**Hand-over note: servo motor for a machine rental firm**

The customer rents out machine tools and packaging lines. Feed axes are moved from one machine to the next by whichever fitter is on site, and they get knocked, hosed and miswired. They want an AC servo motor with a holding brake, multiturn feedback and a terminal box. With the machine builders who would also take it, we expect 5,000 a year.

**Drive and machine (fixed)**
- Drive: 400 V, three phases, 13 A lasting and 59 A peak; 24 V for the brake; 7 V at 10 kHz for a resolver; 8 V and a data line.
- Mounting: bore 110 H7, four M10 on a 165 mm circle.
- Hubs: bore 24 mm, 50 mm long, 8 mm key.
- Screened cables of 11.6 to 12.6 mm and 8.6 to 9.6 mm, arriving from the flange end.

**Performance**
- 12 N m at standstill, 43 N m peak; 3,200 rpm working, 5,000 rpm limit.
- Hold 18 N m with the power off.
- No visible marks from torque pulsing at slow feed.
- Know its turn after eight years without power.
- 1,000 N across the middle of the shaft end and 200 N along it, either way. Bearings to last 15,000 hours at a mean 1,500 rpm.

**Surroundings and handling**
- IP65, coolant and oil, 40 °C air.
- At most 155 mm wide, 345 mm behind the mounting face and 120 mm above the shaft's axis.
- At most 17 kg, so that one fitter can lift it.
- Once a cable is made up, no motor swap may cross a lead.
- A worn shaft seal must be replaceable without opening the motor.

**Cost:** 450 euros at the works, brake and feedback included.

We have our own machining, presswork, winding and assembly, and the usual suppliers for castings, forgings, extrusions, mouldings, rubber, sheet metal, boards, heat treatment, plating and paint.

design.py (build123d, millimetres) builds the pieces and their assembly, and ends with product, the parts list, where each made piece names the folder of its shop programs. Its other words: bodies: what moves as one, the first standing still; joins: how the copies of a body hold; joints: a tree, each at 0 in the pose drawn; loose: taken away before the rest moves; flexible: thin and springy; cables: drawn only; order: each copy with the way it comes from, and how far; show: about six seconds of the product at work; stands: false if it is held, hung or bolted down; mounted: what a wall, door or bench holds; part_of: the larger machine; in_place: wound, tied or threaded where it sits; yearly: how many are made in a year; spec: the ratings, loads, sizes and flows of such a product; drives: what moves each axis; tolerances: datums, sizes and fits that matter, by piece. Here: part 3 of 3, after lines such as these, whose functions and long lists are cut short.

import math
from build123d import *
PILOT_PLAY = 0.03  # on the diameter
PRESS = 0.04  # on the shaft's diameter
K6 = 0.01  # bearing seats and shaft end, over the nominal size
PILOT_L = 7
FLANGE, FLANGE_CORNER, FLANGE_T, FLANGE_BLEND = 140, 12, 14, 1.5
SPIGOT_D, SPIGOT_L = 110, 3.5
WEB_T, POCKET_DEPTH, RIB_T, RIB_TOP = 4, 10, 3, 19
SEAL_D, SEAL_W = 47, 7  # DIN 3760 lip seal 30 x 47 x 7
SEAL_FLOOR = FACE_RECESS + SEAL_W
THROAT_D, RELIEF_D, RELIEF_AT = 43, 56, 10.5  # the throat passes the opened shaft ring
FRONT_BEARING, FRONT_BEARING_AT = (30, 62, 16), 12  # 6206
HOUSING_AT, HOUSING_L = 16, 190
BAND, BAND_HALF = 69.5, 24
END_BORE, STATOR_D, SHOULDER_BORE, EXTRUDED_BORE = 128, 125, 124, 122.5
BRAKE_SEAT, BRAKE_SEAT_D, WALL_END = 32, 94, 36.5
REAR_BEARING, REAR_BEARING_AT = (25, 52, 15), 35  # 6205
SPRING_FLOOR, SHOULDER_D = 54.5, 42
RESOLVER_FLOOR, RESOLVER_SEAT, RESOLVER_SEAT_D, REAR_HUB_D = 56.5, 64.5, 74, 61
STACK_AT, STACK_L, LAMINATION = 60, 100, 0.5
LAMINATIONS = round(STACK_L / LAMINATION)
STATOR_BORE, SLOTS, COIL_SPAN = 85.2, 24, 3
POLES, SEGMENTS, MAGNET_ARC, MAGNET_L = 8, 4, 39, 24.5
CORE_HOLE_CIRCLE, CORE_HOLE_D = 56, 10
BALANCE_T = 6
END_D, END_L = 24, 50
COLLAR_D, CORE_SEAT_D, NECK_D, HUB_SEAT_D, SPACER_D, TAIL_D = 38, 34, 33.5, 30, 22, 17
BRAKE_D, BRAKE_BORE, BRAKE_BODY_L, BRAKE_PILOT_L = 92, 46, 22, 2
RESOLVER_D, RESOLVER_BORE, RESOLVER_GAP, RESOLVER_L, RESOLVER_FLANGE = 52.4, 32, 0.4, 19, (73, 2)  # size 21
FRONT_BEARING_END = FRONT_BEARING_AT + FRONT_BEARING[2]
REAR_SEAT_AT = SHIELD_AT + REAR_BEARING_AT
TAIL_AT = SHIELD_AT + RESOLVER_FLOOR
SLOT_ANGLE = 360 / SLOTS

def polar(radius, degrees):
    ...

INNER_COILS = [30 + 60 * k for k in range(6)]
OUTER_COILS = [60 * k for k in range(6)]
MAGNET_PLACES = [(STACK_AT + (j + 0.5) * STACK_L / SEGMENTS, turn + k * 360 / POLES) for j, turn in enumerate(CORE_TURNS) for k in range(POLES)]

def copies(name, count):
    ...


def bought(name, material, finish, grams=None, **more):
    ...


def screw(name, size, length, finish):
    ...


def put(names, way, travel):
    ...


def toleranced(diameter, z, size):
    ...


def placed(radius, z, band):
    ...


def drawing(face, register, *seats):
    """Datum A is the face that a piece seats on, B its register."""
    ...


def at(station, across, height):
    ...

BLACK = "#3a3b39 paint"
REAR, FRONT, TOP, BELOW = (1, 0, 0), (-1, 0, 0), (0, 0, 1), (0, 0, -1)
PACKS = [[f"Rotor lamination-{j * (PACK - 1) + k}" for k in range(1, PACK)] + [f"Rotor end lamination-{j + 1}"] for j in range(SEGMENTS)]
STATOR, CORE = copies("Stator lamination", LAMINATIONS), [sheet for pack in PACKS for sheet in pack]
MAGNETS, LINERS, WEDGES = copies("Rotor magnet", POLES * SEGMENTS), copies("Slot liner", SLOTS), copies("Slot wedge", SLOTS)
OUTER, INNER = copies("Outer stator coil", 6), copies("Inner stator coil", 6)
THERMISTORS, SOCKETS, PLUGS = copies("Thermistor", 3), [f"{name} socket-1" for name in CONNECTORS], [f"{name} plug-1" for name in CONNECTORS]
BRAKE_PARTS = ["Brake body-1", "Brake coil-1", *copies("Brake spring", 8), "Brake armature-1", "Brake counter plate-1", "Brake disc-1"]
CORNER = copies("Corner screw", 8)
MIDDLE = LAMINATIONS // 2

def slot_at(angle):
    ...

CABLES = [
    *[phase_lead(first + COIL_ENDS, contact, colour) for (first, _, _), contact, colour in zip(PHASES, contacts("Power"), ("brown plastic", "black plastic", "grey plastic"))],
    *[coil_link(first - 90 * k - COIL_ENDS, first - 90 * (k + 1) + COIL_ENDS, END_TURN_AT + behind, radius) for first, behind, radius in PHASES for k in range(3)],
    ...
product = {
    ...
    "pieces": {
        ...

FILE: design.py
        **{f"{name} screw": screw("button head screw ISO 7380 M4x12, thread lock", 4, 12, BLACK) for name in ("Cover", "Outlet")},
        **{f"{name} screw": screw("cheese head screw ISO 14580 M3x8, thread lock", 3, 8, "zinc steel") for name in ("Resolver", "Board", "Carrier")},
        "Screen screw": screw("cheese head screw ISO 14580 M3x8", 3, 8, "zinc steel"),
        "Rating plate": bought("self-adhesive rating plate", "aluminium foil", "aluminium", 1),
        "Hot-surface sign": bought("self-adhesive hot-surface sign ISO 7010 W017", "aluminium foil", "#f2c318 paint", 0.3),
    },
    "bodies": {
        "frame": ["Front flange-1"],
        "rotor": ["Shaft-1", *CORE, *MAGNETS, *copies("Balancing plate", 2), "Rotor bandage-1", "Shaft key-1", "Core key-1", "Hub key-1", "Front bearing inner ring-1", "Rear bearing inner ring-1",
                  *copies("Shaft retaining ring", 2), "Brake disc-1", "Brake hub-1", "Resolver rotor-1", "Resolver washer-1", "Resolver bolt-1"],
        "cap": ["Shaft cap-1"],
    },
    "joins": [
        # the stack is welded along its four notches and shrunk in as one; the welds are left out
        *[[sheet, "Housing-1", "press"] for sheet in STATOR],
        # the rotor's sheets leave the die as four interlocked packs, and each pack is pressed on as one
        *[[sheet, "Shaft-1", "press"] for sheet in CORE + copies("Balancing plate", 2)],
        *[[piece, STATOR[MIDDLE], "glue"] for piece in LINERS],
        *[[coil, pieces[slot_at(a + side * COIL_SPAN * SLOT_ANGLE / 2)], "glue"] for coil, a in zip(OUTER + INNER, OUTER_COILS + INNER_COILS) for side in (1, -1) for pieces in (LINERS, WEDGES)],
        *[[band, coil, "glue"] for band in copies("End turn band", 2) for coil in OUTER],
        *[[sensor, coil, "glue"] for sensor, coil in zip(THERMISTORS, INNER)],
        *[[piece, CORE[int((k // POLES + 0.5) * LAMINATIONS / SEGMENTS)], "glue"] for k, piece in enumerate(MAGNETS)],
        *[[piece, "Rotor bandage-1", "glue"] for piece in MAGNETS + copies("Balancing plate", 2)],
        *[[piece, "Shaft-1", "press"] for piece in ("Shaft key-1", "Core key-1", "Hub key-1", "Front bearing inner ring-1", "Rear bearing inner ring-1")],
        *[[ring, "Shaft-1", "snap"] for ring in copies("Shaft retaining ring", 2)],
        ["Bore retaining ring-1", "Front flange-1", "snap"],
        ["Shaft seal-1", "Front flange-1", "press"],
        *[[piece, "Feedback board-1", "solder"] for piece in ("Feedback socket-1", "Resolver socket-1", "Cell holder-1")],
        *[[piece, "Rear shield-1", "snap"] for piece in ("Feedback grommet-1", "Lead duct-1")],
        ["Brake dowel-1", "Rear shield-1", "press"],
        *[[socket, "Contact carrier-1", "snap"] for socket in SOCKETS],
        *[[plug, socket, "snap"] for plug, socket in zip(PLUGS, SOCKETS)],
        *[[f"{name} entry plug-1", "Outlet gasket-1", "press"] for name in ("Power", "Feedback")],
        ["Lithium cell-1", "Cell holder-1", "snap"],
        ["Rating plate-1", "Housing-1", "glue"],
        ["Hot-surface sign-1", "Housing-1", "glue"],
    ],
    "joints": [
        {"name": "shaft", "type": "hinge", "on": "frame", "moves": "rotor", "at": at(FRONT_BEARING_AT, 0, 0), "axis": [1, 0, 0]},
        {"name": "cap", "type": "slide", "on": "rotor", "moves": "cap", "at": at(-END_L, 0, 0), "axis": [-1, 0, 0], "range": [0, 70], "loose": True},
    ],
    "drives": [{"joint": "shaft", "by": [INNER[0], "Rotor bandage-1"], "rated": 12, "peak": 43, "speed": 3200 * 6, "brake": True}],
    # Supplies, all from the drive in its cabinet, which holds their fuses and current limits, and whose stop circuit slows the shaft, drops the brake and then cuts the phases:
    #   three phases, 400 V from a bus of up to 700 V, 13 A lasting and 59 A peak: power socket, contacts 1 to 3, leads of 1.5 mm2 to the coils, in star
    #   earth: power socket, contact 4, lead and ring lug to its own screw in the shield; housing, flange, cover, lid, outlet plate and carrier are screwed down on bare metal
    #   thermistors to the drive's temperature input: thermistor socket, two leads
    #   brake 24 V 0.9 A from the drive's brake output, with its varistor: brake socket, two leads
    #   resolver excitation 7 V 10 kHz, sine and cosine, board supply 8 V, 50 mA at most, data line: signal socket, ten wires to the board
    #   resolver: six wires from the board; lithium cell 3 V on the board, behind a resistor and a diode, keeps the turn count on 4 uA, for over ten years
    #   the screens of both cables: a lug under each screen screw
    # Each socket is crimped to its leads beforehand and all but the signal socket pass through the duct, so the shield comes off with no lead cut.
    "cables": CABLES,
    "order": [
        {"group": "stator", "steps": [
            {"put": [STATOR[0]]},
            *[put(sheet, REAR, 5) for sheet in STATOR[1:]],
            put(LINERS, REAR, 110),
            {"put": OUTER, "in_place": "wound"},
            {"put": INNER, "in_place": "wound"},
            put(WEDGES, REAR, 130),
            put(THERMISTORS, REAR, 10),
            {"put": copies("End turn band", 2), "in_place": "wound"}]},
        {"group": "flange", "steps": [
            {"put": ["Front flange-1"]},
            put(["Front bearing inner ring-1", "Front bearing outer ring-1"], REAR, 30),
            put("Bore retaining ring-1", REAR, 15),
            put("Housing O-ring-1", REAR, 20)]},
        *[{"group": f"pack {j + 1}", "steps": [{"put": [pack[-1]]}, *[put(sheet, FRONT, 2) for sheet in pack[-2::-1]]]} for j, pack in enumerate(PACKS)],
        {"group": "rotor", "steps": [
            {"put": ["Shaft-1"]},
            put("Balancing plate-1", REAR, 235),
            put("Core key-1", BELOW, 10),
            *[put(f"@pack {j + 1}", REAR, 235 - j * STACK_L / SEGMENTS) for j in range(SEGMENTS)],
            *[put(piece, (0, *polar(1, angle)), 20) for piece, (_, angle) in zip(MAGNETS, MAGNET_PLACES)],
            put("Balancing plate-2", REAR, 130),
            {"put": ["Rotor bandage-1"], "in_place": "wound"},
            put("@flange", FRONT, 90),
            put("Shaft retaining ring-1", FRONT, 70)]},
        {"group": "board", "steps": [
            {"put": ["Feedback board-1"]},
            put(["Feedback socket-1", "Feedback plug-1"], REAR, 10),
            put(["Resolver socket-1", "Resolver plug-1"], REAR, 10),
            put("Cell holder-1", REAR, 10),
            put("Lithium cell-1", REAR, 10)]},
        {"group": "contacts", "steps": [
            {"put": ["Contact carrier-1"]},
            put(SOCKETS[0], FRONT, 20),
            put(SOCKETS[1:], BELOW, 15),
            put(copies("Screen screw", 2), FRONT, 12)]},
        # the brake goes into the open shield, onto its dowel, with its disc centred on a gauge; the shield is then pressed home by the bearing's inner ring
        {"group": "shield", "steps": [
            {"put": ["Rear shield-1"]},
            put("Brake dowel-1", FRONT, 50),
            put("Wave spring-1", FRONT, 65),
            put(["Rear bearing inner ring-1", "Rear bearing outer ring-1"], FRONT, 60),
            put(BRAKE_PARTS, FRONT, 45),
            put(copies("Brake screw", 4), REAR, 80),
            put("Lead duct-1", FRONT, 40),
            put("Feedback grommet-1", TOP, 35),
            put("Housing O-ring-2", FRONT, 15)]},
        {"group": "cover", "steps": [{"put": ["Rear cover-1"]}, put("Cover O-ring-1", FRONT, 15)]},
        {"group": "lid", "steps": [
            {"put": ["Box lid-1"]},
            put("Outlet gasket-1", FRONT, 25),
            put(["Power entry plug-1", "Feedback entry plug-1"], FRONT, 25),
            put("Outlet plate-1", FRONT, 10),
            put(copies("Outlet screw", 4), FRONT, 15)]},
        {"group": "housing", "steps": [{"put": ["Housing-1"]}, put("@stator", REAR, 180)]},
        # The motor is built up on its rotor. The shaft's end stands on the anvil of the nest, which also carries the flange on springs, and the housing comes down over it on guides.
        # So the force that presses the rear bearing on runs straight down the shaft, and none of it through the front bearing's balls.
        {"put": ["@rotor"]},
        put("@housing", REAR, 275),
        put(CORNER[:4], FRONT, 40),
        put("Hub key-1", BELOW, 10),
        put("Brake hub-1", REAR, 90),
        put("Shaft retaining ring-2", REAR, 70),
        put("@shield", REAR, 95),
        put(CORNER[4:], REAR, 30),
        put(["Resolver stator-1", "Resolver rotor-1"], REAR, 50),
        put("Resolver washer-1", REAR, 30),
        put("Resolver bolt-1", REAR, 50),
        put(copies("Resolver screw", 2), REAR, 45),
        put("@board", REAR, 25),
        put(copies("Board screw", 4), REAR, 25),
        put("@cover", REAR, 15),
        put(copies("Cover screw", 4), REAR, 20),
        put("Earth lug-1", TOP, 30),
        put("Earth washer-1", TOP, 30),
        put("Earth screw-1", TOP, 40),
        put("@contacts", TOP, 20),
        put(copies("Carrier screw", 4), TOP, 25),
        put(PLUGS[0], REAR, 12),
        put(PLUGS[1:], TOP, 15),
        put("Lid gasket-1", TOP, 15),
        put("@lid", TOP, 15),
        put(copies("Lid screw", 4), TOP, 35),
        put("Shaft seal-1", FRONT, 65),
        put("Shaft key-1", BELOW, 10),
        put("Shaft cap-1", FRONT, 55),
        put("Rating plate-1", (0, 1, 0), 10),
        put("Hot-surface sign-1", (0, 1, 0), 10),
    ],
    "show": [{"move": {"cap": 70}, "seconds": 1}, {"move": {"shaft": 1080}, "seconds": 2.5}, {"move": {"shaft": 900}, "seconds": 1}, {"move": {"shaft": 0}, "seconds": 2}],
    "tolerances": {
        "Front flange": drawing([0, SPIGOT_D / 2 + WEB_T / 2, 0], toleranced(SPIGOT_D, -SPIGOT_L / 2, [-0.009, 0.013]),  # j6
                                toleranced(END_BORE - PILOT_PLAY, HOUSING_AT + 1, "js7"), toleranced(FRONT_BEARING[1], FRONT_BEARING_AT + 5, "JS7"), toleranced(SEAL_D, SEAL_FLOOR - 3, "H8"),
                                placed(RELIEF_D / 2 + 1, FRONT_BEARING_AT, 0.05), placed(BAND - 3, HOUSING_AT, 0.05)),
        "Housing": drawing([0, BAND - 3, 0], toleranced(END_BORE, PILOT_L, "H7"), toleranced(STATOR_D, HOUSING_L / 2, "JS7"), toleranced(END_BORE, HOUSING_L - PILOT_L, "H7"), placed(BAND - 3, HOUSING_L, 0.1)),
        "Rear shield": drawing([0, BAND - 3, 0], toleranced(END_BORE - PILOT_PLAY, -1, "js7"), toleranced(REAR_BEARING[1] + 2 * K6, REAR_BEARING_AT + 5, "JS7"), toleranced(RESOLVER_D, RESOLVER_SEAT - 4, "H7"),
                               placed(BRAKE_BORE / 2 + 8, BRAKE_SEAT, 0.05), placed(SHOULDER_D / 2 + 2, SPRING_FLOOR, 0.1), placed(RESOLVER_D / 2 + 2, RESOLVER_SEAT, 0.1)),
        "Shaft": drawing([0, FRONT_BEARING[0] / 2 + 2, FRONT_BEARING_END], toleranced(FRONT_BEARING[0] + K6, FRONT_BEARING_AT + 5, "js6"), toleranced(REAR_BEARING[0] + K6, REAR_SEAT_AT + 5, "js6"),
                         toleranced(END_D + K6, -END_L / 2, "js6"), placed(END_D / 2 + 1, 0, 0.1), placed(REAR_BEARING[0] / 2 + 1, REAR_SEAT_AT, 0.1), placed(TAIL_D / 2 + 1, TAIL_AT, 0.1),
                         toleranced(CORE_SEAT_D + PRESS, STACK_AT + STACK_L / 2, "js6")),
        "Balancing plate": drawing([0, CORE_HOLE_CIRCLE / 2, BALANCE_T], toleranced(CORE_SEAT_D, BALANCE_T / 2, "JS7")),
    },
    "spec": {
        "grams": 15000,
        "size": [365, FLANGE, None], "ip": 65, "volts": 400, "rpm": 5000,
        "mates": [["Front flange-1", "PCD 165"]],
        "loads": [{"on": "Shaft-1", "newtons": 1000, "way": [0, 0, -1], "at": at(-END_L / 2, 0, 0)}, {"on": "Shaft-1", "newtons": 200, "way": [1, 0, 0], "at": at(-END_L, 0, 0)}],
    },
}
